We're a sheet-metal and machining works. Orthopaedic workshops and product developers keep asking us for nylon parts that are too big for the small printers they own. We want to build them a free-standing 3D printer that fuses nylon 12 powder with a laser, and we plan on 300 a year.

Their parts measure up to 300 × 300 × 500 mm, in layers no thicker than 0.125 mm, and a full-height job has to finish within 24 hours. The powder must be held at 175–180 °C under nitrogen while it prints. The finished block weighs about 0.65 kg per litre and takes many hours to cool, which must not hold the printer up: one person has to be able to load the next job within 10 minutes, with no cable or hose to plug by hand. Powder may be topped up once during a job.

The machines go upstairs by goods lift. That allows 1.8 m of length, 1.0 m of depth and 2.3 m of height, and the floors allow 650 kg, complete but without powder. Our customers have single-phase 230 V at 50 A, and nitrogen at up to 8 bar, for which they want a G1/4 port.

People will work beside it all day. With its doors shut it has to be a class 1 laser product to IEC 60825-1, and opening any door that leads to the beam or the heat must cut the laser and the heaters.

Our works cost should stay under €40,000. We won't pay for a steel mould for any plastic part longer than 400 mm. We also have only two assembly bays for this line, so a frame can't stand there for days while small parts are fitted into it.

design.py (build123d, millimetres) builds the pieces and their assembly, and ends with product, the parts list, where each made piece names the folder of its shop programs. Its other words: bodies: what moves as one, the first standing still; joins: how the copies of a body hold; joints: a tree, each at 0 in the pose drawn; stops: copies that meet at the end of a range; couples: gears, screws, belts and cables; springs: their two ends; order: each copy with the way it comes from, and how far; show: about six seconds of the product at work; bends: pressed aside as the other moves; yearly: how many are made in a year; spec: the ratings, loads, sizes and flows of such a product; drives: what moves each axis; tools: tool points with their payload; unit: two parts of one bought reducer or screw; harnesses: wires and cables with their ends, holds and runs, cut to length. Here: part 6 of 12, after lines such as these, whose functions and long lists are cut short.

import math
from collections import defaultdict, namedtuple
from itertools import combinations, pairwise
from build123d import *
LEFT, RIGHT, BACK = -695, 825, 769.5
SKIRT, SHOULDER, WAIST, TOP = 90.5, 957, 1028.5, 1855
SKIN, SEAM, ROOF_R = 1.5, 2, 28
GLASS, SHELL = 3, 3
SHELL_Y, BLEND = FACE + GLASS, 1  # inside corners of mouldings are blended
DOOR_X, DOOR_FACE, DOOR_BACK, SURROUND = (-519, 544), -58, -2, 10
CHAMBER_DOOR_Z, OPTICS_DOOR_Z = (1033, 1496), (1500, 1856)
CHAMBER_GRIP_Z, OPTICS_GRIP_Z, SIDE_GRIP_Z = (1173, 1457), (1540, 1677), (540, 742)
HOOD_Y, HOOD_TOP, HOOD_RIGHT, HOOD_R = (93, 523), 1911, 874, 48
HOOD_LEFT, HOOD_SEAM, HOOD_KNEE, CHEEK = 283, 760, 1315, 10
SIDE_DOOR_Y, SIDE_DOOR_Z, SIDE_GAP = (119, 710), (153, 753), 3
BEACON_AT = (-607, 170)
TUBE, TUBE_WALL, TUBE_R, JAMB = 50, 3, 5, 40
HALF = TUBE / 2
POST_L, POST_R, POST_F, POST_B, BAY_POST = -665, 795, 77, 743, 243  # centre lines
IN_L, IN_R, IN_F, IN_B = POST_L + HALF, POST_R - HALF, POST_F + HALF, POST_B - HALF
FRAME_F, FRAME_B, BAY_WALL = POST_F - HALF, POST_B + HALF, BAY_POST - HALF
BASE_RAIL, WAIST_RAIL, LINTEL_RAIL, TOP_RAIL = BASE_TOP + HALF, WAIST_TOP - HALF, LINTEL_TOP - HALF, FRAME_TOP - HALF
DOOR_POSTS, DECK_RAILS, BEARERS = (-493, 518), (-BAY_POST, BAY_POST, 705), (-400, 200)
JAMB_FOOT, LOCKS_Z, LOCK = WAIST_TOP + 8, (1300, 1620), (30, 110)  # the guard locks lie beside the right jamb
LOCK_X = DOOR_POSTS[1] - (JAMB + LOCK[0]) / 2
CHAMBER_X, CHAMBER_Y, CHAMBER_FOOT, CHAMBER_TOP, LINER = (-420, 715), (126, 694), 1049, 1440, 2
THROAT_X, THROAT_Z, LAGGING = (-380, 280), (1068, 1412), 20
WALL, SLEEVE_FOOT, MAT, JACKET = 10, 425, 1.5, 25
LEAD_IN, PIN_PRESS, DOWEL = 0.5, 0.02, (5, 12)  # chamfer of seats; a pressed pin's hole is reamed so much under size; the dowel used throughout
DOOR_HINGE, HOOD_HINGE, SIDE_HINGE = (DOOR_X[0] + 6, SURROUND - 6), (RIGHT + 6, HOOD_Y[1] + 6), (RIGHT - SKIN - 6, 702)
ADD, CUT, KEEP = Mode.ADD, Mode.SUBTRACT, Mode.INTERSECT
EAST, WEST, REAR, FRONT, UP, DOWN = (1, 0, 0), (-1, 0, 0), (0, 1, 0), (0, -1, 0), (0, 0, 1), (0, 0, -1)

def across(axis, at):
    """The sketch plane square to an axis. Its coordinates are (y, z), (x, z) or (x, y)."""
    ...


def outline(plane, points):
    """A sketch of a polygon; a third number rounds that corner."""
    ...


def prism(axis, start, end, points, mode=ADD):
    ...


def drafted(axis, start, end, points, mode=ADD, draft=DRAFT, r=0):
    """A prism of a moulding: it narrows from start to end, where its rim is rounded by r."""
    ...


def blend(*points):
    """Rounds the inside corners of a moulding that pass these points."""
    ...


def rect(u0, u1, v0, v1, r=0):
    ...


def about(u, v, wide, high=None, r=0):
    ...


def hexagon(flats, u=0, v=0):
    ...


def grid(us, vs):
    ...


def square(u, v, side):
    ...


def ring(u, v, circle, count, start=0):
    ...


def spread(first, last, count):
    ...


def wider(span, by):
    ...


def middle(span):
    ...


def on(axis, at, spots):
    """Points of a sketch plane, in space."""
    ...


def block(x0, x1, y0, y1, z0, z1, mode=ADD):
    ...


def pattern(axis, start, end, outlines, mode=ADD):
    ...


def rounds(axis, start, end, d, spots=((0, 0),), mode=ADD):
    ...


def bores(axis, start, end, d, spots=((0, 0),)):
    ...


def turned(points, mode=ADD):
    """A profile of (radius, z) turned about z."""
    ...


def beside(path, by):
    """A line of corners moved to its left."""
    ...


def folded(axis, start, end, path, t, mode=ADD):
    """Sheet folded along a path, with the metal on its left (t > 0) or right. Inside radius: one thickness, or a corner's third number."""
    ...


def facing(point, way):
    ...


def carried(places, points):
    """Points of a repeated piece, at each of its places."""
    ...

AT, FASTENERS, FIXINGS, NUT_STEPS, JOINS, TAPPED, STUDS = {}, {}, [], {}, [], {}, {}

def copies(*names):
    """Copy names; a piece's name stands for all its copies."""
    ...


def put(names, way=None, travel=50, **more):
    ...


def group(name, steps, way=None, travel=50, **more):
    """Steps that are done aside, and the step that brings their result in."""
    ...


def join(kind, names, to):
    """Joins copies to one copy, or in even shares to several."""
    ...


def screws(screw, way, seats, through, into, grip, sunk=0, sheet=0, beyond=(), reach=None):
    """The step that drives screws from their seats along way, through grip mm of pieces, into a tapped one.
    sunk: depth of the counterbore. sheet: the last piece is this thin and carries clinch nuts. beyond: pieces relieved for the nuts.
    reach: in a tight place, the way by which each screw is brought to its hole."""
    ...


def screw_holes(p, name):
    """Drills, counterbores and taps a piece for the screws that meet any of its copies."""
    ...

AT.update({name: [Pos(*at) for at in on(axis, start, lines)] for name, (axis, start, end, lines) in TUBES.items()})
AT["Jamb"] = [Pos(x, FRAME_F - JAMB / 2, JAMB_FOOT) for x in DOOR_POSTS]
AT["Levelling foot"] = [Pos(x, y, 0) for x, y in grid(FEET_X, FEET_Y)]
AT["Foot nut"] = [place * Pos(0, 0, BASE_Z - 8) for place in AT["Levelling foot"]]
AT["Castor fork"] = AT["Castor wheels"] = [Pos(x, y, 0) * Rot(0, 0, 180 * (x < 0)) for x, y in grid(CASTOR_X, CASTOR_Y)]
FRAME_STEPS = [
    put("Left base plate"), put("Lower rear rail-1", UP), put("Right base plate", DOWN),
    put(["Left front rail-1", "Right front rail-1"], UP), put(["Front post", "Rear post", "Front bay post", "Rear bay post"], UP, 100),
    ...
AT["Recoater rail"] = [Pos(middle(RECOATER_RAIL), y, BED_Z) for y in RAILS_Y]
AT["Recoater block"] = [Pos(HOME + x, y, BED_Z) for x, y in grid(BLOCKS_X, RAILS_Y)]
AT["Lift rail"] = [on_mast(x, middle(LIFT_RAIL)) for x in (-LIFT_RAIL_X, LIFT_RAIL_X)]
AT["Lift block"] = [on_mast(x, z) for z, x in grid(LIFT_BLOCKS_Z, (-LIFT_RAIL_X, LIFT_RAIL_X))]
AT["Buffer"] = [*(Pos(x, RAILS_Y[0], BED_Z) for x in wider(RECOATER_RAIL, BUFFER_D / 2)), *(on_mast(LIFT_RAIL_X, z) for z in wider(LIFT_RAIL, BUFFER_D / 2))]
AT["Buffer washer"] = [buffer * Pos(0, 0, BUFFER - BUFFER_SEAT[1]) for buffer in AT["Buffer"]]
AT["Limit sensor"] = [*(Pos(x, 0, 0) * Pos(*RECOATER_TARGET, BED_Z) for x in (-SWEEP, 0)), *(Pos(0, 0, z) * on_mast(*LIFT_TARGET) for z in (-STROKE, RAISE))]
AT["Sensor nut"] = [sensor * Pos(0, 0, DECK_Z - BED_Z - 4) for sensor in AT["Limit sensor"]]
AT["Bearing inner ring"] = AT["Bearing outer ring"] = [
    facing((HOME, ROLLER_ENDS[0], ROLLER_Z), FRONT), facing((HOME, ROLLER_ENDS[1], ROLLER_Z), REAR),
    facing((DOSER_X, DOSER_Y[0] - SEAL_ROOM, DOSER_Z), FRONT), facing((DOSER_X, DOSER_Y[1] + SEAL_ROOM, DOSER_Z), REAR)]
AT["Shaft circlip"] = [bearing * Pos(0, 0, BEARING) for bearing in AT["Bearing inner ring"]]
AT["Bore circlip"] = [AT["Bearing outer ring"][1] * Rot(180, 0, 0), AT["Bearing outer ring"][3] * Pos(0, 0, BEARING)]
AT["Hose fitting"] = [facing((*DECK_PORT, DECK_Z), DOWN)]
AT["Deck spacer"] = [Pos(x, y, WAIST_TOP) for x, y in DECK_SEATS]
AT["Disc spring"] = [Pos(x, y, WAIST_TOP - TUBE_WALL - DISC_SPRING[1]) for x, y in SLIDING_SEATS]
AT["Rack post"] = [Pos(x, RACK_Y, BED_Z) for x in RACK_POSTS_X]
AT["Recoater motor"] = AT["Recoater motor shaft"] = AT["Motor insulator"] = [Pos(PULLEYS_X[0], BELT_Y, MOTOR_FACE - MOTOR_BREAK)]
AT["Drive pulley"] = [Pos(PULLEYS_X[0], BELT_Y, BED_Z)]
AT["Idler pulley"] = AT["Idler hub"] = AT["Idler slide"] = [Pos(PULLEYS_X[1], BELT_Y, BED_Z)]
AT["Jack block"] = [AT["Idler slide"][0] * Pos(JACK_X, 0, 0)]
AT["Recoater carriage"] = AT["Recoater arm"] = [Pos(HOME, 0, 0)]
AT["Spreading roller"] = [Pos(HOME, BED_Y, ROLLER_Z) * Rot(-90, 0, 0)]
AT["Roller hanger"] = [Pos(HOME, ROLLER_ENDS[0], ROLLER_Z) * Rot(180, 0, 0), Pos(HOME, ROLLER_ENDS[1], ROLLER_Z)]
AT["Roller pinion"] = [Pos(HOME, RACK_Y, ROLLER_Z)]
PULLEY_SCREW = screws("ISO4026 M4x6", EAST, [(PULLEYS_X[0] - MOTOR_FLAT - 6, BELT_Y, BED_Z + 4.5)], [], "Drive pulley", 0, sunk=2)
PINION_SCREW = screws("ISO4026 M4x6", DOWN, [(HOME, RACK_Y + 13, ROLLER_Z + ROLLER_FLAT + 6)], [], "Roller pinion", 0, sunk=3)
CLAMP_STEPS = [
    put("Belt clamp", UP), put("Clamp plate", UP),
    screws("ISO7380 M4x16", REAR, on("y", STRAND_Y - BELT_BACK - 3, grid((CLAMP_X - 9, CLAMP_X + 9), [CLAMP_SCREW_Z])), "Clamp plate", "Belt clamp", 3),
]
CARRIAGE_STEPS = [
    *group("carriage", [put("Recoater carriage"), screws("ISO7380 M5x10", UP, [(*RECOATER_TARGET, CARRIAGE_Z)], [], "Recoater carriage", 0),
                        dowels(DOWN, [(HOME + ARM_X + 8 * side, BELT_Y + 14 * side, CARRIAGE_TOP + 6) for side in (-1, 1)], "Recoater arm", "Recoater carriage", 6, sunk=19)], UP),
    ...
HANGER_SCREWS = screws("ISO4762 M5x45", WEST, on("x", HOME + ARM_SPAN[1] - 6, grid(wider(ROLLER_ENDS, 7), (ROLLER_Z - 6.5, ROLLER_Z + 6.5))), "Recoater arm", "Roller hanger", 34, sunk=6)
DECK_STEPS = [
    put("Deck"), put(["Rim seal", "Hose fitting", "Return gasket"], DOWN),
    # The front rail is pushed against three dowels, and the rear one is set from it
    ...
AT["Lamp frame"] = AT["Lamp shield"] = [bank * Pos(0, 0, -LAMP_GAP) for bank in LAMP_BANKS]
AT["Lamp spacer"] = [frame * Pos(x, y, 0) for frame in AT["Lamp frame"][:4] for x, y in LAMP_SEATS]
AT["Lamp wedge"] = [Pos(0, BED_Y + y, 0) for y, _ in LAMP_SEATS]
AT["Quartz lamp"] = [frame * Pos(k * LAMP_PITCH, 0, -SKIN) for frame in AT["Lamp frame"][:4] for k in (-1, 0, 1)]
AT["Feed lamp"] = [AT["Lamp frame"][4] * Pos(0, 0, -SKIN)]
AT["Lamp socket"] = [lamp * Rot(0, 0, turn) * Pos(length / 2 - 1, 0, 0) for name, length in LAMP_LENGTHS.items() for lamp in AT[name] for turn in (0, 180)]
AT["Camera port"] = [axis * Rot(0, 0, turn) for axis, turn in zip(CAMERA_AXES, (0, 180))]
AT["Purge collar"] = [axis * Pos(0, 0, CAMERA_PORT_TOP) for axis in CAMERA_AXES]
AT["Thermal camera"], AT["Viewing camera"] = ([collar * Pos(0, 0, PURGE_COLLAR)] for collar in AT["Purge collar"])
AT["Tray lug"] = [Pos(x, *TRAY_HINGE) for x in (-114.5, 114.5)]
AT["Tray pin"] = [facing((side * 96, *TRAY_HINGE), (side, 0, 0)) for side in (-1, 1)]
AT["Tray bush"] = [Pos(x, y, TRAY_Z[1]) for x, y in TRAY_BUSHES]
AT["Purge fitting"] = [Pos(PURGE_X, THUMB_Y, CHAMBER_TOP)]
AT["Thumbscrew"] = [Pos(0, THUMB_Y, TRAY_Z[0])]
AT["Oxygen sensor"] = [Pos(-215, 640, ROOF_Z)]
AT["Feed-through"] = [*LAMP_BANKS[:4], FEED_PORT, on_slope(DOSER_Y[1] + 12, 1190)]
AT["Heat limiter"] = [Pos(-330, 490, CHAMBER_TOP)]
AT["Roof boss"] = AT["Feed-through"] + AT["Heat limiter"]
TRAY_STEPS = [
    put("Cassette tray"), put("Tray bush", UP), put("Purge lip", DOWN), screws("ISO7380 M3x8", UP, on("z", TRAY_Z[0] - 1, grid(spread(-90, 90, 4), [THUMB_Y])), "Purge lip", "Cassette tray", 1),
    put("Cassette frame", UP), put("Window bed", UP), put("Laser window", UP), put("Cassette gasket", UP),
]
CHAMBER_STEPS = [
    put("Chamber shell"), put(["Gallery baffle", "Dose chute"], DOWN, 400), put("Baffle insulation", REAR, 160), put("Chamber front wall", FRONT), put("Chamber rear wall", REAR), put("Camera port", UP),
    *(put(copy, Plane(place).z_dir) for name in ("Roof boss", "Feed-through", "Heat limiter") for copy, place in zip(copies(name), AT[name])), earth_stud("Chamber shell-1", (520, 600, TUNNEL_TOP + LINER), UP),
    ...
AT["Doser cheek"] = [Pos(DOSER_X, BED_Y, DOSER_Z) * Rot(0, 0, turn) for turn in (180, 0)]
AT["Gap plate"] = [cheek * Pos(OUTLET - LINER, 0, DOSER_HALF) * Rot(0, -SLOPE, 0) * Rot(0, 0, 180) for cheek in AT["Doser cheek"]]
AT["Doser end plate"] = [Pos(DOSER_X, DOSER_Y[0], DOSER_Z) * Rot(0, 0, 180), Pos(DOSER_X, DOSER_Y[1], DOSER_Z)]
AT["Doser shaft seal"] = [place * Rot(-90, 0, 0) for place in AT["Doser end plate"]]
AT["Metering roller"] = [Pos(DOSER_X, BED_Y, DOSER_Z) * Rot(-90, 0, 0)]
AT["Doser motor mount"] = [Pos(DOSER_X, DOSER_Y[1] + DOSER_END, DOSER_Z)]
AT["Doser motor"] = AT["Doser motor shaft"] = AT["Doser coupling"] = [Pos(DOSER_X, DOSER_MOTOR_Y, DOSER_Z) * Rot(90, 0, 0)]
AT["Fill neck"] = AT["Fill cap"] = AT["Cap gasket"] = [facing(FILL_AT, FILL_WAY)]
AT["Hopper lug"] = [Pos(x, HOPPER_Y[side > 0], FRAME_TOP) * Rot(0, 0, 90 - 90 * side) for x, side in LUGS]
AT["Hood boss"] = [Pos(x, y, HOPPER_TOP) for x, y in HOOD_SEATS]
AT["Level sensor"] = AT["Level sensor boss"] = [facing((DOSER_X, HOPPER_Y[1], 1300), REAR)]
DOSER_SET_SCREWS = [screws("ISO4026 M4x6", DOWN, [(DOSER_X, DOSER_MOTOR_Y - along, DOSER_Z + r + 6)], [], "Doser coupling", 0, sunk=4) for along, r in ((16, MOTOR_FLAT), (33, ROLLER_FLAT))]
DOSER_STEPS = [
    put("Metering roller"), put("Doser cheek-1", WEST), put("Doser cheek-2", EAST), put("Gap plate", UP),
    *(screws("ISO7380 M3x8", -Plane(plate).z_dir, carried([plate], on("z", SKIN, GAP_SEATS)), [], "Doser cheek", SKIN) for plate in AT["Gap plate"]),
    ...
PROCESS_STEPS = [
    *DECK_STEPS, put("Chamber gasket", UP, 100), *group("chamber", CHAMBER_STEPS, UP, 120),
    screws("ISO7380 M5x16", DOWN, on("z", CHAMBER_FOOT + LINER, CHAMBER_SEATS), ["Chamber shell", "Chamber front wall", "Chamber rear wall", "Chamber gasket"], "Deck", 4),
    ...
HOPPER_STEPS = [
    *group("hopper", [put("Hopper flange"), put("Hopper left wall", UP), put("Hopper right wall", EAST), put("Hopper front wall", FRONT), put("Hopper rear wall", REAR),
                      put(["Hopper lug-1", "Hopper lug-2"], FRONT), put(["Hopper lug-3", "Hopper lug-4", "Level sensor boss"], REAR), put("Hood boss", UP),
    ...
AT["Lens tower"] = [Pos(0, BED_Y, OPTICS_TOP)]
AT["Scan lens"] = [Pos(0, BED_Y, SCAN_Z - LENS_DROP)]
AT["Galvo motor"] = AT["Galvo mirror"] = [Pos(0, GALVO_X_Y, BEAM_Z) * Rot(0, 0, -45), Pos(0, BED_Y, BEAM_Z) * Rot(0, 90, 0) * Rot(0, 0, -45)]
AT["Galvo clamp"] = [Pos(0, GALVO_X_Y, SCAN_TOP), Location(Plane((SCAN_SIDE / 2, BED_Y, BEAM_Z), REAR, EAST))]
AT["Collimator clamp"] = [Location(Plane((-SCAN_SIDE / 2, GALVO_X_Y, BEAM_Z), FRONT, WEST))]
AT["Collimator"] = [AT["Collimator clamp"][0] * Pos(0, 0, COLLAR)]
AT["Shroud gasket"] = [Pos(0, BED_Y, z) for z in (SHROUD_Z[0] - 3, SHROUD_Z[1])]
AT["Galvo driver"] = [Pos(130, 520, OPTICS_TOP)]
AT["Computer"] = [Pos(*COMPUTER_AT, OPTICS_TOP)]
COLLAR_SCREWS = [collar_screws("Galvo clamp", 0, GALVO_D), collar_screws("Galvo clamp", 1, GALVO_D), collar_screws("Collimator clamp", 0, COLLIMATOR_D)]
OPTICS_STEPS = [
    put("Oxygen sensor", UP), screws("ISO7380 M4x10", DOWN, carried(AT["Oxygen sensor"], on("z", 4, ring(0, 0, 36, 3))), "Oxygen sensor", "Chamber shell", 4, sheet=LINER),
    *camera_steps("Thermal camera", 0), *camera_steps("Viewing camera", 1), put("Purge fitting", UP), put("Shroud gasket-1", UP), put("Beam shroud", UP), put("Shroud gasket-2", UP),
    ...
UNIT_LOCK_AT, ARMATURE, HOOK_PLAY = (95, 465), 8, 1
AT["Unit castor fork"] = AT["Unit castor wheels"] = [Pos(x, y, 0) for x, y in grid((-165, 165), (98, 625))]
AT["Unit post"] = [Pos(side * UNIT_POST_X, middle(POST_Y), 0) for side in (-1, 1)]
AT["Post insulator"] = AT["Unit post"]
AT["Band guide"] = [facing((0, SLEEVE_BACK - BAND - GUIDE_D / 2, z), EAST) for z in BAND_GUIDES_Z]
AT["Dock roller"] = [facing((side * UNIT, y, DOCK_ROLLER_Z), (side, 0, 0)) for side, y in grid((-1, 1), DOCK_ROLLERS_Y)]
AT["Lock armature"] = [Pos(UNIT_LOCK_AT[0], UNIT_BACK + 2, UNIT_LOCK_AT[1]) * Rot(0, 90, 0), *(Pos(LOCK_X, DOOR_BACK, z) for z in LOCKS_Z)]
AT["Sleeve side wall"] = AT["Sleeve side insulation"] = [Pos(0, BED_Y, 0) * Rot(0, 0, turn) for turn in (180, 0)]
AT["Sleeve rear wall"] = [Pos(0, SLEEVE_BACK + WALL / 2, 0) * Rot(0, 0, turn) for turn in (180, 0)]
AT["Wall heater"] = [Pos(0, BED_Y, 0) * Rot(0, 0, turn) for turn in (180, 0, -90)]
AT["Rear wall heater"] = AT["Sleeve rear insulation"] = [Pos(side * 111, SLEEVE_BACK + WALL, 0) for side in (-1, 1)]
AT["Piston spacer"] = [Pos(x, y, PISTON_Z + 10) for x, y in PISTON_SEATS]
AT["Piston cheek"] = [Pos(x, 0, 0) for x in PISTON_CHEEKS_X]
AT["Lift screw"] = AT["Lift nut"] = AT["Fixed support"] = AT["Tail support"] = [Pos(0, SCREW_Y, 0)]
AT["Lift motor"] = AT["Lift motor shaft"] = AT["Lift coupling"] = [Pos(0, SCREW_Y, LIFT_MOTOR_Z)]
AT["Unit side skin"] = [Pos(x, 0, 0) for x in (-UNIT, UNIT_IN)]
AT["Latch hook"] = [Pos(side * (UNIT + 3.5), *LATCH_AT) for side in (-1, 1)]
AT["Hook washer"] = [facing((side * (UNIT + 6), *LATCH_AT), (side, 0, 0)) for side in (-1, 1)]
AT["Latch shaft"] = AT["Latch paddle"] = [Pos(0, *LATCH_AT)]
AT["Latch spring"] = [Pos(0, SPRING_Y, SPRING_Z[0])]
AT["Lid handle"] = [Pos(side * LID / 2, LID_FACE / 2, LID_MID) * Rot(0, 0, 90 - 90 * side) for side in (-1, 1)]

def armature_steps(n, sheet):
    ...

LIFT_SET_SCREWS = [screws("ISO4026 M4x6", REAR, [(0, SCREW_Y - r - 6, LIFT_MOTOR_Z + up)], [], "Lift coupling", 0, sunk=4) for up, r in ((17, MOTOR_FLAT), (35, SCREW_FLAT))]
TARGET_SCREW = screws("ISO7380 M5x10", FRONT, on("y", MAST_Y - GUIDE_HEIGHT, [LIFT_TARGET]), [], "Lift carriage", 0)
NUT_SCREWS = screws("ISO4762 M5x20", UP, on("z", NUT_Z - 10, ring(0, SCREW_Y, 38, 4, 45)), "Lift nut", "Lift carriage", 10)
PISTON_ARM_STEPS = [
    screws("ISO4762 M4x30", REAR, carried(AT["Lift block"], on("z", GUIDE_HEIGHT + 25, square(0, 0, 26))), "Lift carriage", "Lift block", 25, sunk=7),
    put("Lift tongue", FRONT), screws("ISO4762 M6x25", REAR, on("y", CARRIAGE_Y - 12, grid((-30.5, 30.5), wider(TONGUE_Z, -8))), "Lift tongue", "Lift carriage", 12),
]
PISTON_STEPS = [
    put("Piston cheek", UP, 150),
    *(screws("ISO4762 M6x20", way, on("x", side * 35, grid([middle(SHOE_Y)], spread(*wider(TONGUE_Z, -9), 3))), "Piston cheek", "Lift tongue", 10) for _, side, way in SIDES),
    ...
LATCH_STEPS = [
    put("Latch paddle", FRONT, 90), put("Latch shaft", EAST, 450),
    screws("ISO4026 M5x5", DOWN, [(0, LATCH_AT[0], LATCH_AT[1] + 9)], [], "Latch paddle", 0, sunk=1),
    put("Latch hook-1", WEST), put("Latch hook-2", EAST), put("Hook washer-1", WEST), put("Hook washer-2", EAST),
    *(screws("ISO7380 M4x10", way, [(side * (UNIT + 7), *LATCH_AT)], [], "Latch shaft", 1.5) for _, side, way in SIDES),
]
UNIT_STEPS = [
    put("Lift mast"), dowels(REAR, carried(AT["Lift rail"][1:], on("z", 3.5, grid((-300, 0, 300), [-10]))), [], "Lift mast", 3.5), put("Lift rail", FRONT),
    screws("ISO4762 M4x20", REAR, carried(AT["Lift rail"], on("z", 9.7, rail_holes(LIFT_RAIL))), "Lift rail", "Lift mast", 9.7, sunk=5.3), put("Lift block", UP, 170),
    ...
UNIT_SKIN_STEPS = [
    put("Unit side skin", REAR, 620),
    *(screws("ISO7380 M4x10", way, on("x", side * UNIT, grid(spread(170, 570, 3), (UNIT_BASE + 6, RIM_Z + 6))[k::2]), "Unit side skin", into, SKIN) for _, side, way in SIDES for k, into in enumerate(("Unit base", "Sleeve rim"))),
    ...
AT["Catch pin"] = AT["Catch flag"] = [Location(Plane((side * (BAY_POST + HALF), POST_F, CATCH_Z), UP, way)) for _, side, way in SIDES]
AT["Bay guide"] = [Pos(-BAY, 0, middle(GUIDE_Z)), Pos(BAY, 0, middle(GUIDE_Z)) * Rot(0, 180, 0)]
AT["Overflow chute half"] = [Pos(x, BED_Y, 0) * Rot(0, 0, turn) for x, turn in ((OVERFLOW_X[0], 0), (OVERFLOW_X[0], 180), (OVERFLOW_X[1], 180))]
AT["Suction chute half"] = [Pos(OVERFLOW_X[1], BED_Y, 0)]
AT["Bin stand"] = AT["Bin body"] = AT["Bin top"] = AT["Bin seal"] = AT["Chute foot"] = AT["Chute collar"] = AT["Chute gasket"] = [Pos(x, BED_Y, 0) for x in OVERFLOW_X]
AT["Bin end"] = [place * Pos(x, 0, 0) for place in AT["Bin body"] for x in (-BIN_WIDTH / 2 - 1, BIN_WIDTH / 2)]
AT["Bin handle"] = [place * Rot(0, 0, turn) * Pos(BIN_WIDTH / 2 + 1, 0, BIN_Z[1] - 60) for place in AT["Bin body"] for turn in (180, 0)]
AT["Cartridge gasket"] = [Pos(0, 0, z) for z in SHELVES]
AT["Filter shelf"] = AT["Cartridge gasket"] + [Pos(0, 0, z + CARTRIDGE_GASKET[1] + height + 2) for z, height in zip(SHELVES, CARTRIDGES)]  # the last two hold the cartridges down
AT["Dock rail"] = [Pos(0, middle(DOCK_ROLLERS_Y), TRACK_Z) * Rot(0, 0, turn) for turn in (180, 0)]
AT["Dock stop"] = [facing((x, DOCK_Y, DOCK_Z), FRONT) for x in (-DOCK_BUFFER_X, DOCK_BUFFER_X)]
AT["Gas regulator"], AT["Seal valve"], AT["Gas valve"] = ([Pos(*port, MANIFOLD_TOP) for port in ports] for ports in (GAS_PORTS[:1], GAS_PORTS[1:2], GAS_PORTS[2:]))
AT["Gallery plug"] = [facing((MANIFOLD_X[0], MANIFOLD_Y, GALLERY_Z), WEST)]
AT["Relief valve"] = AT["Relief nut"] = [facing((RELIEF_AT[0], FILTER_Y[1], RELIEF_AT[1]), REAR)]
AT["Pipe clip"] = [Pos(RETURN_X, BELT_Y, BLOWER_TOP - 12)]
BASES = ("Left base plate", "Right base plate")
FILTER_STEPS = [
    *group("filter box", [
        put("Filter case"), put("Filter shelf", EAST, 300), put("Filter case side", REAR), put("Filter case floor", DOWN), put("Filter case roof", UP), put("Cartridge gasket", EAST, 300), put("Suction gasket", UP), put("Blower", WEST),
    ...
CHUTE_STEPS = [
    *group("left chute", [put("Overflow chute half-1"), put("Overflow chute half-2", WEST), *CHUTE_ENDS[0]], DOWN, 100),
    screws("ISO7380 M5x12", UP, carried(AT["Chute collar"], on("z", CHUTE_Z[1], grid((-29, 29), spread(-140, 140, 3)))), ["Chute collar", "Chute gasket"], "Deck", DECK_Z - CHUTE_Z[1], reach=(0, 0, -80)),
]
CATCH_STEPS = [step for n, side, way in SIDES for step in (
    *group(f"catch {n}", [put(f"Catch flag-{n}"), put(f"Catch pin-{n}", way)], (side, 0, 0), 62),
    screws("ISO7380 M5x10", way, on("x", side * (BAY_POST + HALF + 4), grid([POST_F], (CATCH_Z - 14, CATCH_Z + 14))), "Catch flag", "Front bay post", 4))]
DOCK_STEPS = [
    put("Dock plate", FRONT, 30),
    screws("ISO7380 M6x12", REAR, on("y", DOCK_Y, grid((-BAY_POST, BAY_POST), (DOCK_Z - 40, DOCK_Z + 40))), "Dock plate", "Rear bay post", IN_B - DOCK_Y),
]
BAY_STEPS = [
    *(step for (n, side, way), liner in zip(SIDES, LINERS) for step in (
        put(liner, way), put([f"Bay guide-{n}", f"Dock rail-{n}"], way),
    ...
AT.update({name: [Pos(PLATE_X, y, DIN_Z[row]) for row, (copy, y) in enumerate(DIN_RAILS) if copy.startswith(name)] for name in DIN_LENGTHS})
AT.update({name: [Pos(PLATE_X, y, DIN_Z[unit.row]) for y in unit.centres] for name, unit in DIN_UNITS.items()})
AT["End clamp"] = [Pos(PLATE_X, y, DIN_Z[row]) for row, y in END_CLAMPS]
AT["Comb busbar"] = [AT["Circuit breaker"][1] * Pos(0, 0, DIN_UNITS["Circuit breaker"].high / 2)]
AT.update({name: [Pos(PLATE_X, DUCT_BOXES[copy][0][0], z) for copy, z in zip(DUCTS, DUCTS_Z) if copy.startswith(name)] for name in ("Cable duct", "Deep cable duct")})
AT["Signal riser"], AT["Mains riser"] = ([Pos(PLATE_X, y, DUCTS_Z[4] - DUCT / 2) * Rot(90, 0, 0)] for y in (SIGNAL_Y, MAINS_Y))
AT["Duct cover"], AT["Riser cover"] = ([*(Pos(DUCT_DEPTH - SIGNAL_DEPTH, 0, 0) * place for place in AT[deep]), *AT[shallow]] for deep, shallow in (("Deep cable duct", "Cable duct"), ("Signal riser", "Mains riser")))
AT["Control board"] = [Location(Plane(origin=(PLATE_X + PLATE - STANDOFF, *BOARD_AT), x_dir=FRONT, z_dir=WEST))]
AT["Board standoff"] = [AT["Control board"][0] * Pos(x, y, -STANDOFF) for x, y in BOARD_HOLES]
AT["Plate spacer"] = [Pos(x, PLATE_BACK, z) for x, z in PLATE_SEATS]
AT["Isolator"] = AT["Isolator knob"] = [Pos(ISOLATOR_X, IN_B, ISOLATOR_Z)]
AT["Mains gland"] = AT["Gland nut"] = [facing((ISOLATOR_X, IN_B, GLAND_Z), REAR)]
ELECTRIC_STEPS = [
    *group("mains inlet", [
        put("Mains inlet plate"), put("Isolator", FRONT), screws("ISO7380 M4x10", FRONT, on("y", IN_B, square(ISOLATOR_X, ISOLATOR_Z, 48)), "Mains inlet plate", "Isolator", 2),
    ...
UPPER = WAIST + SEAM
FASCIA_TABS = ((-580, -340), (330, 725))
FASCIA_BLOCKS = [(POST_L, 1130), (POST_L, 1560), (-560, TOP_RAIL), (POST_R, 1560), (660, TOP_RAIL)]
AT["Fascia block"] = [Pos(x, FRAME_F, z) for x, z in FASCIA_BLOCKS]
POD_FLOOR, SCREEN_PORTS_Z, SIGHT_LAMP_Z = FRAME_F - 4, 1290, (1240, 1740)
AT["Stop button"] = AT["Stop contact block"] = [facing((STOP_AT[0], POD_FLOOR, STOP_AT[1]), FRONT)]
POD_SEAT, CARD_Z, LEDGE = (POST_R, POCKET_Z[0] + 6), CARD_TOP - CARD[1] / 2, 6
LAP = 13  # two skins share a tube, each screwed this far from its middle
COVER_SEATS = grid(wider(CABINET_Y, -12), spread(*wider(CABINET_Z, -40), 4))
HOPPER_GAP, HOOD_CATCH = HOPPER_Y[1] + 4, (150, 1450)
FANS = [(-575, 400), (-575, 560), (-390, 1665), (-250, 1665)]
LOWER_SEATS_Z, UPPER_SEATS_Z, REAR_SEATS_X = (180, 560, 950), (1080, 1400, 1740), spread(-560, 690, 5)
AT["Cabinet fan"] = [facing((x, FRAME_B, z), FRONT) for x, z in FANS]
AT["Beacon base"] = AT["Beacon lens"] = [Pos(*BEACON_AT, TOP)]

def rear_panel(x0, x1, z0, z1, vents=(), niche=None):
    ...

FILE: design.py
def make_upper_rear_panel():
    with BuildPart() as p:
        rear_panel(POST_L, POST_R, WAIST_RAIL, TOP_RAIL, [*FANS[2:], *grid((400, 540), [1200])])
        screw_holes(p, "Upper rear panel")
    return p.part


def make_cabinet_fan():
    with BuildPart() as p:
        prism("z", 0, 25, about(0, 0, 120, r=6))
        bores("z", 0, 25, 114)
        rounds("z", 2, 25, 44)
        pattern("z", 22, 25, [about(0, 0, 116, 5), about(0, 0, 5, 116)])
        with Locations((0, 0, 11)), PolarLocations(36, 7):
            Box(36, 24, 1.2, rotation=(35, 0, 0))
        screw_holes(p, "Cabinet fan")
    return p.part


def make_beacon_base():
    with BuildPart() as p:
        turned([(0, 0), (25, 0), (25, 82), (0, 82)])
        screw_holes(p, "Beacon base")
        sockets("Beacon base")
    return p.part


def make_beacon_lens():
    with BuildPart() as p:
        turned([(0, 82), (26, 82), (26, 155, 4), (0, 155)])
    return p.part


def block_screws(blocks, tube):
    """Their heads lie inside the tube, behind a hole for the key."""
    return screws("ISO4762 M5x12", FRONT, on("y", FRAME_F + TUBE_WALL, blocks), tube, "Fascia block", TUBE_WALL, sunk=TUBE - TUBE_WALL)


FASCIAS, CHINS = ("Left lower fascia", "Right lower fascia"), ("Left chin", "Right chin")
join("glue", [f"Fascia block-{n}" for n in (1, 2, 3)], "Left upper fascia")
join("glue", ["Fascia block-4", "Fascia block-5", "Amber strip", "Cover glass", "Switch pod"], "Column shell")
join("glue", CHINS, FASCIAS)
join("glue", "Cabinet frame", "Left lower side")
join("glue", "Touch screen", "Cover glass")
join("glue", ["Card reader", "USB socket"], "Switch pod")
FRONT_STEPS = [
    *(step for fascia, sill, base, seats, rail, tabs in zip(FASCIAS, CHINS, BASES, ((-600, -310), (310, 730)), ("Left front rail", "Right front rail"), FASCIA_TABS) for step in (
        *group(fascia.lower(), [put(fascia), put(sill, FRONT)], FRONT, 120),
        screws("ISO7380 M5x10", UP, on("z", SKIRT, grid(seats, [16])), fascia, base, SKIN), screws("ISO7380 M5x10", DOWN, on("z", WAIST, grid(tabs, [POST_F])), fascia, rail, SKIN))),
    put("Sight lamp", EAST), screws("ISO7380 M4x10", WEST, on("x", DOOR_POSTS[1] + HALF + 6, grid([POST_F], wider(SIGHT_LAMP_Z, -10))), "Sight lamp", "Door post", 6),
    *group("control column", [put("Column shell"), put(["Fascia block-4", "Fascia block-5", "Switch pod"], REAR, 80), put(["Amber strip", "Cover glass"], FRONT),
                              put(["Touch screen", "Card reader", "USB socket"], REAR, 80), put("Stop button", FRONT), put("Stop contact block", REAR)], FRONT, 120),
    block_screws(FASCIA_BLOCKS[3:4], "Front post"), block_screws(FASCIA_BLOCKS[4:], "Front top rail"),
    *group("left upper fascia", [put("Left upper fascia"), put([f"Fascia block-{n}" for n in (1, 2, 3)], REAR, 80)], FRONT, 100),
    block_screws(FASCIA_BLOCKS[:2], "Front post"), block_screws(FASCIA_BLOCKS[2:3], "Front top rail"),
    screws("TAPPING 2.9x9.5", FRONT, on("y", FRAME_F + TUBE_WALL, [POD_SEAT]), "Front post", "Switch pod", TUBE_WALL, sunk=TUBE - TUBE_WALL),
]


def rear_screws(panel, tube, xs, zs):
    return screws("ISO7380 M5x10", FRONT, on("y", BACK, grid(xs, zs)), panel, tube, SKIN)


def fan_steps(panel, numbers):
    seats = [seat for n in numbers for seat in square(*FANS[n - 1], 105)]
    return group(panel.lower(), [put(panel), put([f"Cabinet fan-{n}" for n in numbers], FRONT), screws("ISO7380 M4x10", FRONT, on("y", BACK, seats), panel, "Cabinet fan", SKIN)], REAR)


SKIN_STEPS = [
    *(step for side, x, post, base, lower, upper in ((-1, LEFT, POST_L, BASES[0], "Left lower side", "Left upper side"), (1, RIGHT, POST_R, BASES[1], "Right lower side", "Right upper side")) for step in (
        *(group("left lower side", [put(lower), put("Cabinet frame", EAST)], WEST, 80) if side < 0 else [put(lower, EAST, 80)]),
        screws("ISO7380 M5x10", UP, on("z", SKIRT, grid([x - side * 19], spread(130, 650, 3))), lower, base, SKIN),
        screws("ISO7380 M5x10", DOWN, on("z", WAIST, grid([post], spread(140, 680, 3))), lower, "Side rail", SKIN),
        rear_screws(lower, "Rear post", [post + side * LAP], LOWER_SEATS_Z), put(upper, (side, 0, 0), 80),
        screws("ISO7380 M5x10", FRONT, on("y", IN_F + SKIN, grid([post], (1080, 1420))), upper, "Front post", SKIN, reach=(-side * 45, 0, 0)),
        rear_screws(upper, "Rear post", [post + side * LAP], UPPER_SEATS_Z))),
    put("Cabinet cover", WEST), screws("ISO7380 M5x10", EAST, on("x", LEFT, COVER_SEATS), "Cabinet cover", "Cabinet frame", SKIN, sheet=SKIN),
    *group("roof", [put("Roof"), put(["Beacon base", "Beacon lens"], UP), screws("ISO7380 M4x10", UP, on("z", TOP - SKIN, ring(*BEACON_AT, 34, 3)), "Roof", "Beacon base", SKIN)], UP, 150),
    screws("ISO7380 M5x10", FRONT, on("y", IN_F + SKIN, grid((-500, -150, 190), [TOP_RAIL])), "Roof", "Front top rail", SKIN, reach=(0, 0, -50)),
    rear_screws("Roof", "Upper rear rail", REAR_SEATS_X, [TOP_RAIL + LAP]),
]
REAR_STEPS = [
    *fan_steps("Left rear panel", (1, 2)), *fan_steps("Upper rear panel", (3, 4)), put(["Middle rear panel", "Right rear panel"], REAR),
    rear_screws("Left rear panel", "Rear post", [POST_L + LAP], LOWER_SEATS_Z), rear_screws("Left rear panel", "Rear bay post", [-BAY_POST - LAP], LOWER_SEATS_Z),
    rear_screws("Middle rear panel", "Rear bay post", (LAP - BAY_POST, BAY_POST - LAP), LOWER_SEATS_Z),
    rear_screws("Right rear panel", "Rear post", [POST_R - LAP], LOWER_SEATS_Z), rear_screws("Right rear panel", "Rear bay post", [BAY_POST + LAP], LOWER_SEATS_Z),
    rear_screws("Upper rear panel", "Rear post", (POST_L + LAP, POST_R - LAP), UPPER_SEATS_Z),
    rear_screws("Upper rear panel", "Upper rear rail", REAR_SEATS_X[1:4], [TOP_RAIL - LAP]), rear_screws("Upper rear panel", "Lower rear rail", REAR_SEATS_X[1:4], [WAIST_RAIL + LAP]),
]

# ======================================================================== Doors and hopper hood
PIN_SEAT, PIN_BORE = 6 - PIN_PRESS, 6.1  # for pins ISO 2338 6
BULB, KNUCKLE, HINGE_SEATS = 14, 36, on("y", 0, grid([17], (-9, 9)))
HINGES_Z, HOOD_HINGES_Z, SIDE_HINGES_Z = (1090, 1400, 1552, 1765), (1380, 1720), (200, 590)
THROAT_GASKET = (10, 8)  # silicone sponge, free and under the throat's edge
OPTICS_OPENING = rect(-440, 450, 1540, 1765, 10)
HANDLE_X, HANDLE_BACK, HANDLE_WALL = DOOR_X[1] - 14, DOOR_FACE + 40, 2.5
CHAMBER_HANDLE_Z, OPTICS_HANDLE_Z, OPTICS_KEY_Z = (1160, 1488), (1508, 1690), 1524
SIDE_HANDLE = [(SIDE_DOOR_Y[0], 464), (160, 500), (160, SIDE_DOOR_Z[1]), (SIDE_DOOR_Y[0], SIDE_DOOR_Z[1])]
SIDE_KEY, CATCH_AT = (140, 518), 400
LOCK_THREAD, LOCK_BOSS, LOCK_LENGTH, LOCK_SQUARE, CAM, KEEPER = (16, 1), 12, 22, 6, 2, 2  # cam locks
AT["Hinge foot"] = [*(Pos(*DOOR_HINGE, z) for z in HINGES_Z), *(Pos(*HOOD_HINGE, z) * Rot(0, 0, 90) for z in HOOD_HINGES_Z)]
AT["Hinge wing"] = [Pos(foot.position) * Pos(0, 0, KNUCKLE) * Rot(180, 0, 0) for foot in AT["Hinge foot"]]
AT["Side hinge foot"] = [Pos(*SIDE_HINGE, z) for z in SIDE_HINGES_Z]
AT["Side hinge eye"] = [foot * Pos(0, 0, KNUCKLE) for foot in AT["Side hinge foot"]]
AT["Hinge pin"] = [Pos(foot.position) * Pos(0, 0, -8) for foot in AT["Hinge foot"] + AT["Side hinge foot"]]
AT["Guard lock"] = [Pos(LOCK_X, DOOR_BACK + ARMATURE, z) for z in LOCKS_Z]
AT["Door bumper"] = [facing((DOOR_X[0], DOOR_FACE + 11, middle(span)), EAST) for span in (CHAMBER_DOOR_Z, OPTICS_DOOR_Z)]
AT["Throat half"] = [Pos(middle(THROAT_X), 0, middle(THROAT_Z)) * Rot(0, turn, 0) for turn in (0, 180)]
AT["Key lock"] = AT["Lock plug"] = AT["Lock nut"] = [Location(Plane((DOOR_X[1], DOOR_FACE + 21, OPTICS_KEY_Z), REAR, EAST)), Location(Plane((RIGHT, *SIDE_KEY), DOWN, EAST))]
AT["Lock cam"] = [lock * Pos(0, 0, -LOCK_LENGTH - 0.5 - CAM) for lock in AT["Key lock"]]
AT["Catch plate"] = [Pos(RIGHT - SKIN, IN_F + 35, CATCH_AT), Pos(HOOD_RIGHT - 2, *HOOD_CATCH)]


def hinge_half(bore):
    prism("z", -KNUCKLE / 2, KNUCKLE / 2, [(-6, -6, 6), (26, -6), (26, 6), (-6, 6, 6)])
    bores("z", -KNUCKLE / 2, KNUCKLE / 2, bore)


def tray(xs, zs, face, rim, t, r):
    """A sheet at y = face with all four edges folded to y = rim."""
    way = math.copysign(t, rim - face)
    folded("z", *wider(zs, -r - t), [(xs[0], rim), (xs[0], face, r), (xs[1], face, r), (xs[1], rim)], way)
    folded("x", *wider(xs, -r - t), [(rim, zs[0]), (face, zs[0], r), (face, zs[1], r), (rim, zs[1])], -way)


def handle_outline(span, slant, by=0):
    """A handle as seen from the door's edge, slanted at its lower (0) or upper (1) end."""
    low, high = wider(span, by)
    return [(DOOR_FACE, low), (DOOR_FACE + 5, low), (HANDLE_BACK + by, low + 30 * (1 - slant)), (HANDLE_BACK + by, high - 30 * slant), (DOOR_FACE + 5, high), (DOOR_FACE, high)]


def door_skin(zs, handle, slant):
    bend = 3 + SKIN
    tray(DOOR_X, zs, DOOR_FACE, DOOR_BACK - 4, SKIN, 3)
    pattern("y", DOOR_FACE + bend, DOOR_BACK - 4, [rect(x, x + SKIN, *wider(zs, -SKIN - 0.2)) for x in (DOOR_X[0], DOOR_X[1] - SKIN)])
    pattern("y", DOOR_FACE + bend, DOOR_BACK - 4, [rect(*DOOR_X, z, z + SKIN) for z in (zs[0], zs[1] - SKIN)])
    prism("x", HANDLE_X, DOOR_X[1], handle_outline(handle, slant, 0.2), CUT)


def door_liner(zs):
    tray(wider(DOOR_X, -SKIN), wider(zs, -SKIN), DOOR_BACK, DOOR_BACK - 15, 2, 2)


def door_handle(span, grip, slant):
    """A finger pocket in the door's edge, behind the grip bar; its ends are cored out from behind."""
    edge, floor, near, far = DOOR_X[1], HANDLE_X - 18, DOOR_FACE + 9, HANDLE_BACK - SHELL

    def cup(wall):
        low, high = wider(grip, wall)
        tip, rise, r = 5.5 + 1.2 * wall, 24 + 1.7 * wall, 1.5 + wall
        return [(near - wall, low - tip * (1 - slant), r), (far + wall, low + (rise - tip) * (1 - slant), r), (far + wall, high - (rise - tip) * slant, r), (near - wall, high + tip * slant, r)]

    block(HANDLE_X, edge, DOOR_FACE - 1, HANDLE_BACK + 2, *wider(span, 1))
    drafted("x", HANDLE_X, floor - HANDLE_WALL, cup(2), r=HANDLE_WALL)
    blend((HANDLE_X, near - 2, middle(grip)))
    drafted("x", edge, floor - HANDLE_WALL, handle_outline(span, slant), KEEP)
    drafted("x", edge, floor, cup(0), CUT, r=BLEND)
    drafted("x", edge, HANDLE_X + 3, grip_seat(grip), CUT)
    blend((HANDLE_X + 3, DOOR_FACE + 6, middle(grip)))
    tip = [(DOOR_FACE + y, span[slant] + z * (1 - 2 * slant), 1.3) for y, z in ((2.5, 2.5), (5, 2.5), (9, 6), (6, 10.5), (2.5, 10.5))]
    heel = rect(*wider((DOOR_FACE, HANDLE_BACK), -HANDLE_WALL), *wider(sorted((span[1 - slant], grip[1 - slant])), -2.2), 1.3)
    for hollow in (tip, heel):
        drafted("x", HANDLE_X - BLEND, edge - HANDLE_WALL, hollow, CUT, r=BLEND)


def grip_seat(grip):
    return rect(DOOR_FACE - 6, DOOR_FACE + 6.1, *grip)


def key_boss(face, at):
    seat = LOCK_THREAD[0] + 0.6
    drafted("x", face - HANDLE_WALL, face - LOCK_BOSS, about(*at, 21, r=10))
    drafted("x", face - LOCK_BOSS, face, about(*at, seat, r=seat / 2), CUT)


def door_grip(span):
    prism("z", *wider(span, -0.2), [(HANDLE_X + 3, DOOR_FACE, 1), (DOOR_X[1], DOOR_FACE, 4.5), (DOOR_X[1], DOOR_FACE + 6), (HANDLE_X + 3, DOOR_FACE + 6, 1.5)])


def make_door_surround():
    with BuildPart() as p:
        folded("z", UPPER + 1, TOP - 4, [(DOOR_X[0], FRAME_F - 2), (DOOR_X[0], SURROUND), (DOOR_X[1], SURROUND), (DOOR_X[1], FRAME_F - 2)], 2)
        folded("x", *wider(DOOR_X, -4), [(SURROUND, TOP - 20), (SURROUND, TOP), (IN_F - 2, TOP)], -2)
        pattern("y", SURROUND, SURROUND + 2, [rect(*THROAT_X, *THROAT_Z, SKIN), OPTICS_OPENING], CUT)
        pattern("y", SURROUND, SURROUND + 2, [about(LOCK_X, z, LOCK[0] + 2, LOCK[1] + 2, 3) for z in LOCKS_Z], CUT)
        screw_holes(p, "Door surround")
    return p.part

def make_throat_half():
    with BuildPart() as p:
        x, z = (THROAT_X[1] - THROAT_X[0]) / 2, (THROAT_Z[1] - THROAT_Z[0]) / 2
        folded("y", SURROUND + 2, CHAMBER_Y[0] - LINER - THROAT_GASKET[1], [(-x - SKIN, z), (x, z), (x, -z)], SKIN)
    return p.part


def make_throat_gasket():
    with BuildPart() as p:
        wall = CHAMBER_Y[0] - LINER
        prism("y", wall - THROAT_GASKET[0], wall, rect(*wider(THROAT_X, 7), *wider(THROAT_Z, 7), 8))
        prism("y", wall - THROAT_GASKET[0], wall, rect(*wider(THROAT_X, -5), *wider(THROAT_Z, -5), 6), CUT)
    return p.part


def make_door_seal():
    """A hollow bulb with two vents, which the shut door flattens."""
    with BuildPart() as p:
        path = outline(across("y", SURROUND), rect(*wider(THROAT_X, 15), *wider(THROAT_Z, 15), 25)).outer_wire()
        with BuildSketch(Plane(path @ 0, FRONT, path % 0)) as section:
            Rectangle(2, 10, align=(Align.MIN, Align.CENTER))
            with Locations((BULB / 2, 0)):
                Circle(BULB / 2 - 0.5)
                Circle(BULB / 2 - 2, mode=CUT)
        sweep(section.sketch, path)
        bores("z", THROAT_Z[0] - 25, THROAT_Z[0] - 15, 2, grid(wider(THROAT_X, -100), [SURROUND - BULB / 2]))
    return p.part


def make_guard_lock():
    with BuildPart() as p:
        prism("y", 0, 38, about(0, 0, *LOCK, 3))
        screw_holes(p, "Guard lock")
        sockets("Guard lock")
    return p.part


def make_hinge_foot():
    with BuildPart() as p:
        hinge_half(PIN_SEAT)
        screw_holes(p, "Hinge foot")
    return p.part


def make_hinge_wing():
    with BuildPart() as p:
        hinge_half(PIN_BORE)
        screw_holes(p, "Hinge wing")
    return p.part


def make_hinge_pin():
    with BuildPart() as p:
        turned([(0, 0), (2.4, 0), (3, 0.6), (3, 59.4), (2.4, 60), (0, 60)])
    return p.part


def make_door_bumper():
    with BuildPart() as p:
        rounds("z", -3, 0, 12)
    return p.part


def make_chamber_door_skin():
    with BuildPart() as p:
        door_skin(CHAMBER_DOOR_Z, CHAMBER_HANDLE_Z, 0)
    return p.part


def make_chamber_door_liner():
    with BuildPart() as p:
        door_liner(CHAMBER_DOOR_Z)
        screw_holes(p, "Chamber door liner")
    return p.part


def make_door_insulation():
    with BuildPart() as p:
        prism("y", DOOR_BACK - 2 - JACKET, DOOR_BACK - 2, rect(*wider(THROAT_X, 40), *wider(THROAT_Z, 22)))
        screw_holes(p, "Door insulation")
    return p.part


def make_door_heat_shield():
    with BuildPart() as p:
        (x0, x1), out = wider(THROAT_X, -28), DOOR_BACK + 24
        folded("z", *wider(THROAT_Z, -6), [(x0 - 22, DOOR_BACK), (x0, DOOR_BACK), (x0, out), (x1, out), (x1, DOOR_BACK), (x1 + 22, DOOR_BACK)], 1)
        screw_holes(p, "Door heat shield")
    return p.part


def make_chamber_door_handle():
    with BuildPart() as p:
        door_handle(CHAMBER_HANDLE_Z, CHAMBER_GRIP_Z, 0)
    return p.part


def make_chamber_door_grip():
    with BuildPart() as p:
        door_grip(CHAMBER_GRIP_Z)
    return p.part


def make_optics_door_skin():
    with BuildPart() as p:
        door_skin(OPTICS_DOOR_Z, OPTICS_HANDLE_Z, 1)
    return p.part


def make_optics_door_liner():
    with BuildPart() as p:
        door_liner(OPTICS_DOOR_Z)
        prism("y", DOOR_BACK - 2, DOOR_BACK, about(DOOR_POSTS[1] + 1, OPTICS_KEY_Z - 9.5, 25, 5, 1), CUT)
        screw_holes(p, "Optics door liner")
    return p.part


def make_optics_door_handle():
    with BuildPart() as p:
        door_handle(OPTICS_HANDLE_Z, OPTICS_GRIP_Z, 1)
        key_boss(DOOR_X[1], (DOOR_FACE + 21, OPTICS_KEY_Z))
        blend((DOOR_X[1] - HANDLE_WALL, DOOR_FACE + 21, OPTICS_KEY_Z + 10.5))
    return p.part


def make_optics_door_grip():
    with BuildPart() as p:
        door_grip(OPTICS_GRIP_Z)
    return p.part


def make_key_lock():
    with BuildPart() as p:
        barrel = LOCK_THREAD[0] / 2
        turned([(5.55, -LOCK_LENGTH), (barrel, -LOCK_LENGTH), (barrel, 0), (10, 0), (9, 1.5), (5.55, 1.5)])
    return p.part


def make_lock_plug():
    with BuildPart() as p:
        rounds("z", -LOCK_LENGTH - 0.5, 1.5, 11)
        prism("z", -LOCK_LENGTH - CAM, 0, about(0, 0, LOCK_SQUARE, r=1))
        block(-4, 4, -1, 1, -8, 1.5, CUT)
        screw_holes(p, "Lock plug")
    return p.part


def make_lock_nut():
    with BuildPart() as p:
        prism("z", -LOCK_BOSS - 4, -LOCK_BOSS, hexagon(20))
        bores("z", -LOCK_BOSS - 4, -LOCK_BOSS, LOCK_THREAD[0])
    return p.part


def make_lock_cam():
    with BuildPart() as p:
        prism("z", 0, CAM, rect(-7, 17, -7, 7, 4))
        prism("z", 0, CAM, about(0, 0, LOCK_SQUARE + 0.2, r=1), CUT)
    return p.part


def make_optics_door_keeper():
    """Its tongue passes the door's liner, and the cam turns down into the eye."""
    with BuildPart() as p:
        (x, y, z), jamb = AT["Lock cam"][0].position, DOOR_POSTS[1]
        folded("x", jamb - 9, jamb + 9, [(y - 14, z - 11), (SURROUND, z - 11), (SURROUND, z + 18)], KEEPER)
        prism("z", z - 11, z - 9, rect(x - 2.5, x + CAM + 2.5, y - 7.3, y + 20, 1), CUT)
        screw_holes(p, "Optics door keeper")
    return p.part


def make_side_door_keeper():
    with BuildPart() as p:
        x, (y, z) = RIGHT - LOCK_LENGTH + KEEPER, SIDE_KEY
        folded("z", z - 15, z + 15, [(POST_R - 17, IN_F), (x, IN_F), (x, y - 9)], KEEPER)
        screw_holes(p, "Side door keeper")
    return p.part


def make_side_door():
    with BuildPart() as p:
        (front, back), (low, high), rim = SIDE_DOOR_Y, SIDE_DOOR_Z, RIGHT - 14
        block(RIGHT - SKIN, RIGHT, front + 3, back, low + 3, high - 3)
        folded("y", front + 3, back - 22, [(rim, low), (RIGHT, low), (RIGHT, low + 20)], SKIN)
        folded("y", front + 58, back - 22, [(RIGHT, high - 20), (RIGHT, high), (rim, high)], SKIN)
        folded("z", low + 3, SIDE_HANDLE[0][1] - 14, [(rim, front), (RIGHT, front), (RIGHT, front + 20)], SKIN)
        pattern("x", RIGHT - SKIN, RIGHT, [rect(back - 20, back, low, high), rect(front, front + 56, SIDE_HANDLE[0][1] - 12, high)])
        prism("x", RIGHT - SKIN, RIGHT, SIDE_HANDLE, CUT)
    return p.part


def make_side_door_handle():
    with BuildPart() as p:
        (front, tip), (edge, knee) = SIDE_HANDLE[:2]
        pocket, back = (front + 2.75, edge - SHELL), RIGHT - SKIN - HANDLE_WALL
        prism("x", RIGHT - SKIN, RIGHT, SIDE_HANDLE)
        block(back, RIGHT - SKIN, front - 2, front + 54, tip - 10, SIDE_DOOR_Z[1])
        drafted("x", back, RIGHT - 25 - HANDLE_WALL, rect(*wider(pocket, HANDLE_WALL), *wider(SIDE_GRIP_Z, HANDLE_WALL + BLEND), 4), r=HANDLE_WALL + BLEND)
        blend((back, pocket[1] + HANDLE_WALL, middle(SIDE_GRIP_Z)))
        block(RIGHT - 30, RIGHT, front - 2, front, *SIDE_DOOR_Z, CUT)
        drafted("x", RIGHT, RIGHT - 25, rect(*pocket, *wider(SIDE_GRIP_Z, BLEND), 1.5), CUT, r=BLEND)
        prism("x", back, RIGHT - HANDLE_WALL, [(front, tip + SHELL), (pocket[1], knee, 3), (pocket[1], SIDE_GRIP_Z[0] - 6, 3), (front, SIDE_GRIP_Z[0] - 6)], CUT)
        key_boss(RIGHT, SIDE_KEY)
    return p.part


def make_side_door_grip():
    with BuildPart() as p:
        y = SIDE_DOOR_Y[0] + 3
        prism("z", *wider(SIDE_GRIP_Z, -0.2), [(RIGHT - 25, y, 1.2), (RIGHT, y, 1), (RIGHT, y + 16, 1.5), (RIGHT - 4, y + 16, 1.5), (RIGHT - 4, y + 3, 2), (RIGHT - 25, y + 3)])
    return p.part


def make_side_hinge_foot():
    with BuildPart() as p:
        back = IN_B - SIDE_HINGE[1]
        prism("z", -KNUCKLE / 2, KNUCKLE / 2, [(0, -5.5), (0, 1), (-18, 1, 4.5), (-18, back), (-40, back), (-40, -5.5)])
        rounds("z", -KNUCKLE / 2, KNUCKLE / 2, 11)
        fillet(p.edges().filter_by(Axis.Z).sort_by_distance((-5.5, 1, 0))[0], 4.5)
        bores("z", -KNUCKLE / 2, KNUCKLE / 2, PIN_SEAT)
        screw_holes(p, "Side hinge foot")
    return p.part


def make_side_hinge_eye():
    with BuildPart() as p:
        prism("z", -KNUCKLE / 2, KNUCKLE / 2, about(0, 0, 12))
        bores("z", -KNUCKLE / 2, KNUCKLE / 2, PIN_BORE)
    return p.part


def make_catch_plate():
    """Steel for a magnetic catch to hold, inside a door of aluminium."""
    with BuildPart() as p:
        block(-SKIN, 0, -13, 13, -25, 25)
    return p.part


def make_side_door_catch():
    with BuildPart() as p:
        prism("z", CATCH_AT - 25, CATCH_AT + 25, [(POST_R - 10, IN_F), (POST_R + 10, IN_F), (POST_R + 10, IN_F + 24), (RIGHT - 2 * SKIN, IN_F + 24), (RIGHT - 2 * SKIN, IN_F + 39), (POST_R - 10, IN_F + 39)])
        screw_holes(p, "Side door catch")
        sockets("Side door catch")
    return p.part


HOOD_LINE = [(HOOD_LEFT - (HOOD_TOP - TOP) + 2, TOP + 2), (HOOD_LEFT, HOOD_TOP, 16), (HOOD_SEAM - 1, HOOD_TOP)]
HOOD_DOOR_LINE = [(HOOD_SEAM + 1, HOOD_TOP), (HOOD_RIGHT, HOOD_TOP, HOOD_R - 2), (HOOD_RIGHT, HOOD_KNEE, 4), (RIGHT + 3, HOOD_KNEE - (HOOD_RIGHT - RIGHT) + 3)]
AT["Hood cheek"] = AT["Hopper door cheek"] = [Pos(0, y, 0) for y in (HOOD_Y[0], HOOD_Y[1] - CHEEK)]


def make_hood_top():
    with BuildPart() as p:
        folded("y", *HOOD_Y, HOOD_LINE, -2)
        screw_holes(p, "Hood top")
    return p.part


def make_hood_cheek():
    with BuildPart() as p:
        foot, knee, end = beside(HOOD_LINE, -2)
        prism("y", 0, CHEEK, [foot, (*knee, 16), end, (end[0], foot[1])])
    return p.part


def make_hopper_door_catch():
    with BuildPart() as p:
        prism("x", RIGHT, RIGHT + 4, about(*HOOD_CATCH, 26, 70, 4))
        prism("x", RIGHT + 4, HOOD_RIGHT - 2 - SKIN, about(*HOOD_CATCH, 26, 36, 4))
        screw_holes(p, "Hopper door catch")
        sockets("Hopper door catch")
    return p.part


def make_hopper_door():
    with BuildPart() as p:
        folded("y", *HOOD_Y, HOOD_DOOR_LINE, -2)
    return p.part


def make_hopper_door_cheek():
    with BuildPart() as p:
        start, corner, knee, end = beside(HOOD_DOOR_LINE, -2)
        prism("y", 0, CHEEK, [start, (*corner, HOOD_R - 2), (*knee, 4), end, (end[0], TOP + SKIN, ROOF_R), (start[0], TOP + SKIN)])
        screw_holes(p, "Hopper door cheek")
    return p.part


def hinge_screws(half, numbers, through, into, grip, **more):
    spots = [AT[half][n - 1] for n in numbers]
    return screws("ISO4762 M5x12", Plane(spots[0]).y_dir, carried(spots, HINGE_SEATS), [half, *through], into, grip, sunk=6, **more)


def lock_steps(n):
    """Barrel and nut; then the cam and its screw, which turn with the plug."""
    return [put([f"Key lock-{n}", f"Lock plug-{n}"], EAST), put(f"Lock nut-{n}", WEST, 20), put(f"Lock cam-{n}", WEST, 20),
            screws("ISO7380 M4x8", EAST, carried([AT["Lock cam"][n - 1]], [(0, 0, 0)]), [], "Lock plug", 0.5)]


def door_steps(door, n, inside=(), outside=()):
    """Handle and filling into the skin, the liner bonded in, then the hinge wings."""
    return [put(f"{door} skin"), put(f"{door} handle", EAST), put(f"{door} grip", FRONT), *inside, put(f"{door} liner", REAR),
            put([f"Hinge wing-{2 * n - 1}", f"Hinge wing-{2 * n}"], REAR), hinge_screws("Hinge wing", (2 * n - 1, 2 * n), [], f"{door} liner", 6, sheet=2), put(f"Door bumper-{n}", WEST), *outside]


join("weld", "Throat half", "Door surround")  # TIG
join("weld", "Throat half-1", "Throat half-2")
join("glue", ["Throat gasket", "Door seal", "Door insulation"], ["Chamber front wall", "Door surround", "Chamber door liner"])
join("glue", ["Chamber door liner", "Chamber door handle", "Door bumper-1"], "Chamber door skin")
join("glue", ["Optics door liner", "Optics door handle", "Door bumper-2"], "Optics door skin")
join("glue", ["Chamber door grip", "Optics door grip", "Side door grip", "Side door handle"], ["Chamber door handle", "Optics door handle", "Side door handle", "Side door"])
join("press", "Hinge pin", ["Hinge foot", "Side hinge foot"])
join("weld", "Side hinge eye", "Side door")
join("glue", "Catch plate", ["Side door", "Hopper door"])
join("glue", ["Hood cheek", "Hopper door cheek"], ["Hood top", "Hopper door"])
CHAMBER_DOOR_STEPS = door_steps("Chamber door", 1, [put("Door insulation", REAR)], [
    put("Door heat shield", REAR),
    screws("ISO7380 M4x8", FRONT, on("y", DOOR_BACK + 1, grid(wider(THROAT_X, -15), wider(THROAT_Z, -50))), "Door heat shield", "Chamber door liner", 1, beyond="Door insulation")])
LOCK_STEPS = [lock_steps(n) for n in (1, 2)]
OPTICS_DOOR_STEPS = door_steps("Optics door", 2, LOCK_STEPS[0])
SIDE_DOOR_STEPS = [put("Side door"), put("Side hinge eye", WEST), put("Catch plate-1", WEST), put("Side door handle", WEST), put("Side door grip", EAST), *LOCK_STEPS[1]]
HOPPER_DOOR_STEPS = [put("Hopper door"), put("Catch plate-2", WEST), put("Hopper door cheek-1", FRONT), put("Hopper door cheek-2", REAR), put(["Hinge wing-5", "Hinge wing-6"], REAR), hinge_screws("Hinge wing", (5, 6), [], "Hopper door cheek", 6)]
SIDE_FITTING_STEPS = [
    put("Side hinge foot", FRONT), put(["Side door catch", "Side door keeper"], REAR),
    screws("ISO7380 M4x8", FRONT, on("y", IN_F + KEEPER, grid([POST_R - 8], (SIDE_KEY[1] - 8, SIDE_KEY[1] + 8))), "Side door keeper", "Front post", KEEPER),
    screws("ISO4762 M5x30", REAR, carried(AT["Side hinge foot"], on("y", -5.5, grid([-29], (-9, 9)))), "Side hinge foot", "Rear post", IN_B - SIDE_HINGE[1] + 5.5),
    screws("ISO4762 M4x25", FRONT, on("y", IN_F + 20, grid([POST_R], (CATCH_AT - 15, CATCH_AT + 15))), "Side door catch", "Front post", 20, sunk=19),
]
CHAMBER_DOOR_STEPS += armature_steps(2, "Chamber door liner")
OPTICS_DOOR_STEPS += armature_steps(3, "Optics door liner")

SURROUND_STEPS = [
    put("Guard lock", FRONT), screws("ISO4762 M4x30", EAST, on("x", LOCK_X + LOCK[0] / 2 - 24, [(FRAME_F - JAMB / 2, z + up) for z, up in grid(LOCKS_Z, (-35, 35))]), "Guard lock", "Jamb", 24, sunk=6),
    put("Throat gasket", FRONT, 150), *group("door surround", [put("Door surround"), put("Throat half-1", REAR), put("Throat half-2", REAR, 120), put("Door seal", FRONT)], FRONT, 200),
    screws("ISO7380 M5x10", REAR, on("y", SURROUND, grid(DOOR_POSTS, (1055, 1490, 1700))), "Door surround", "Jamb", 2),
    put(copies("Hinge foot")[:4], FRONT), hinge_screws("Hinge foot", (1, 2, 3, 4), ["Door surround"], "Jamb", 8),
]
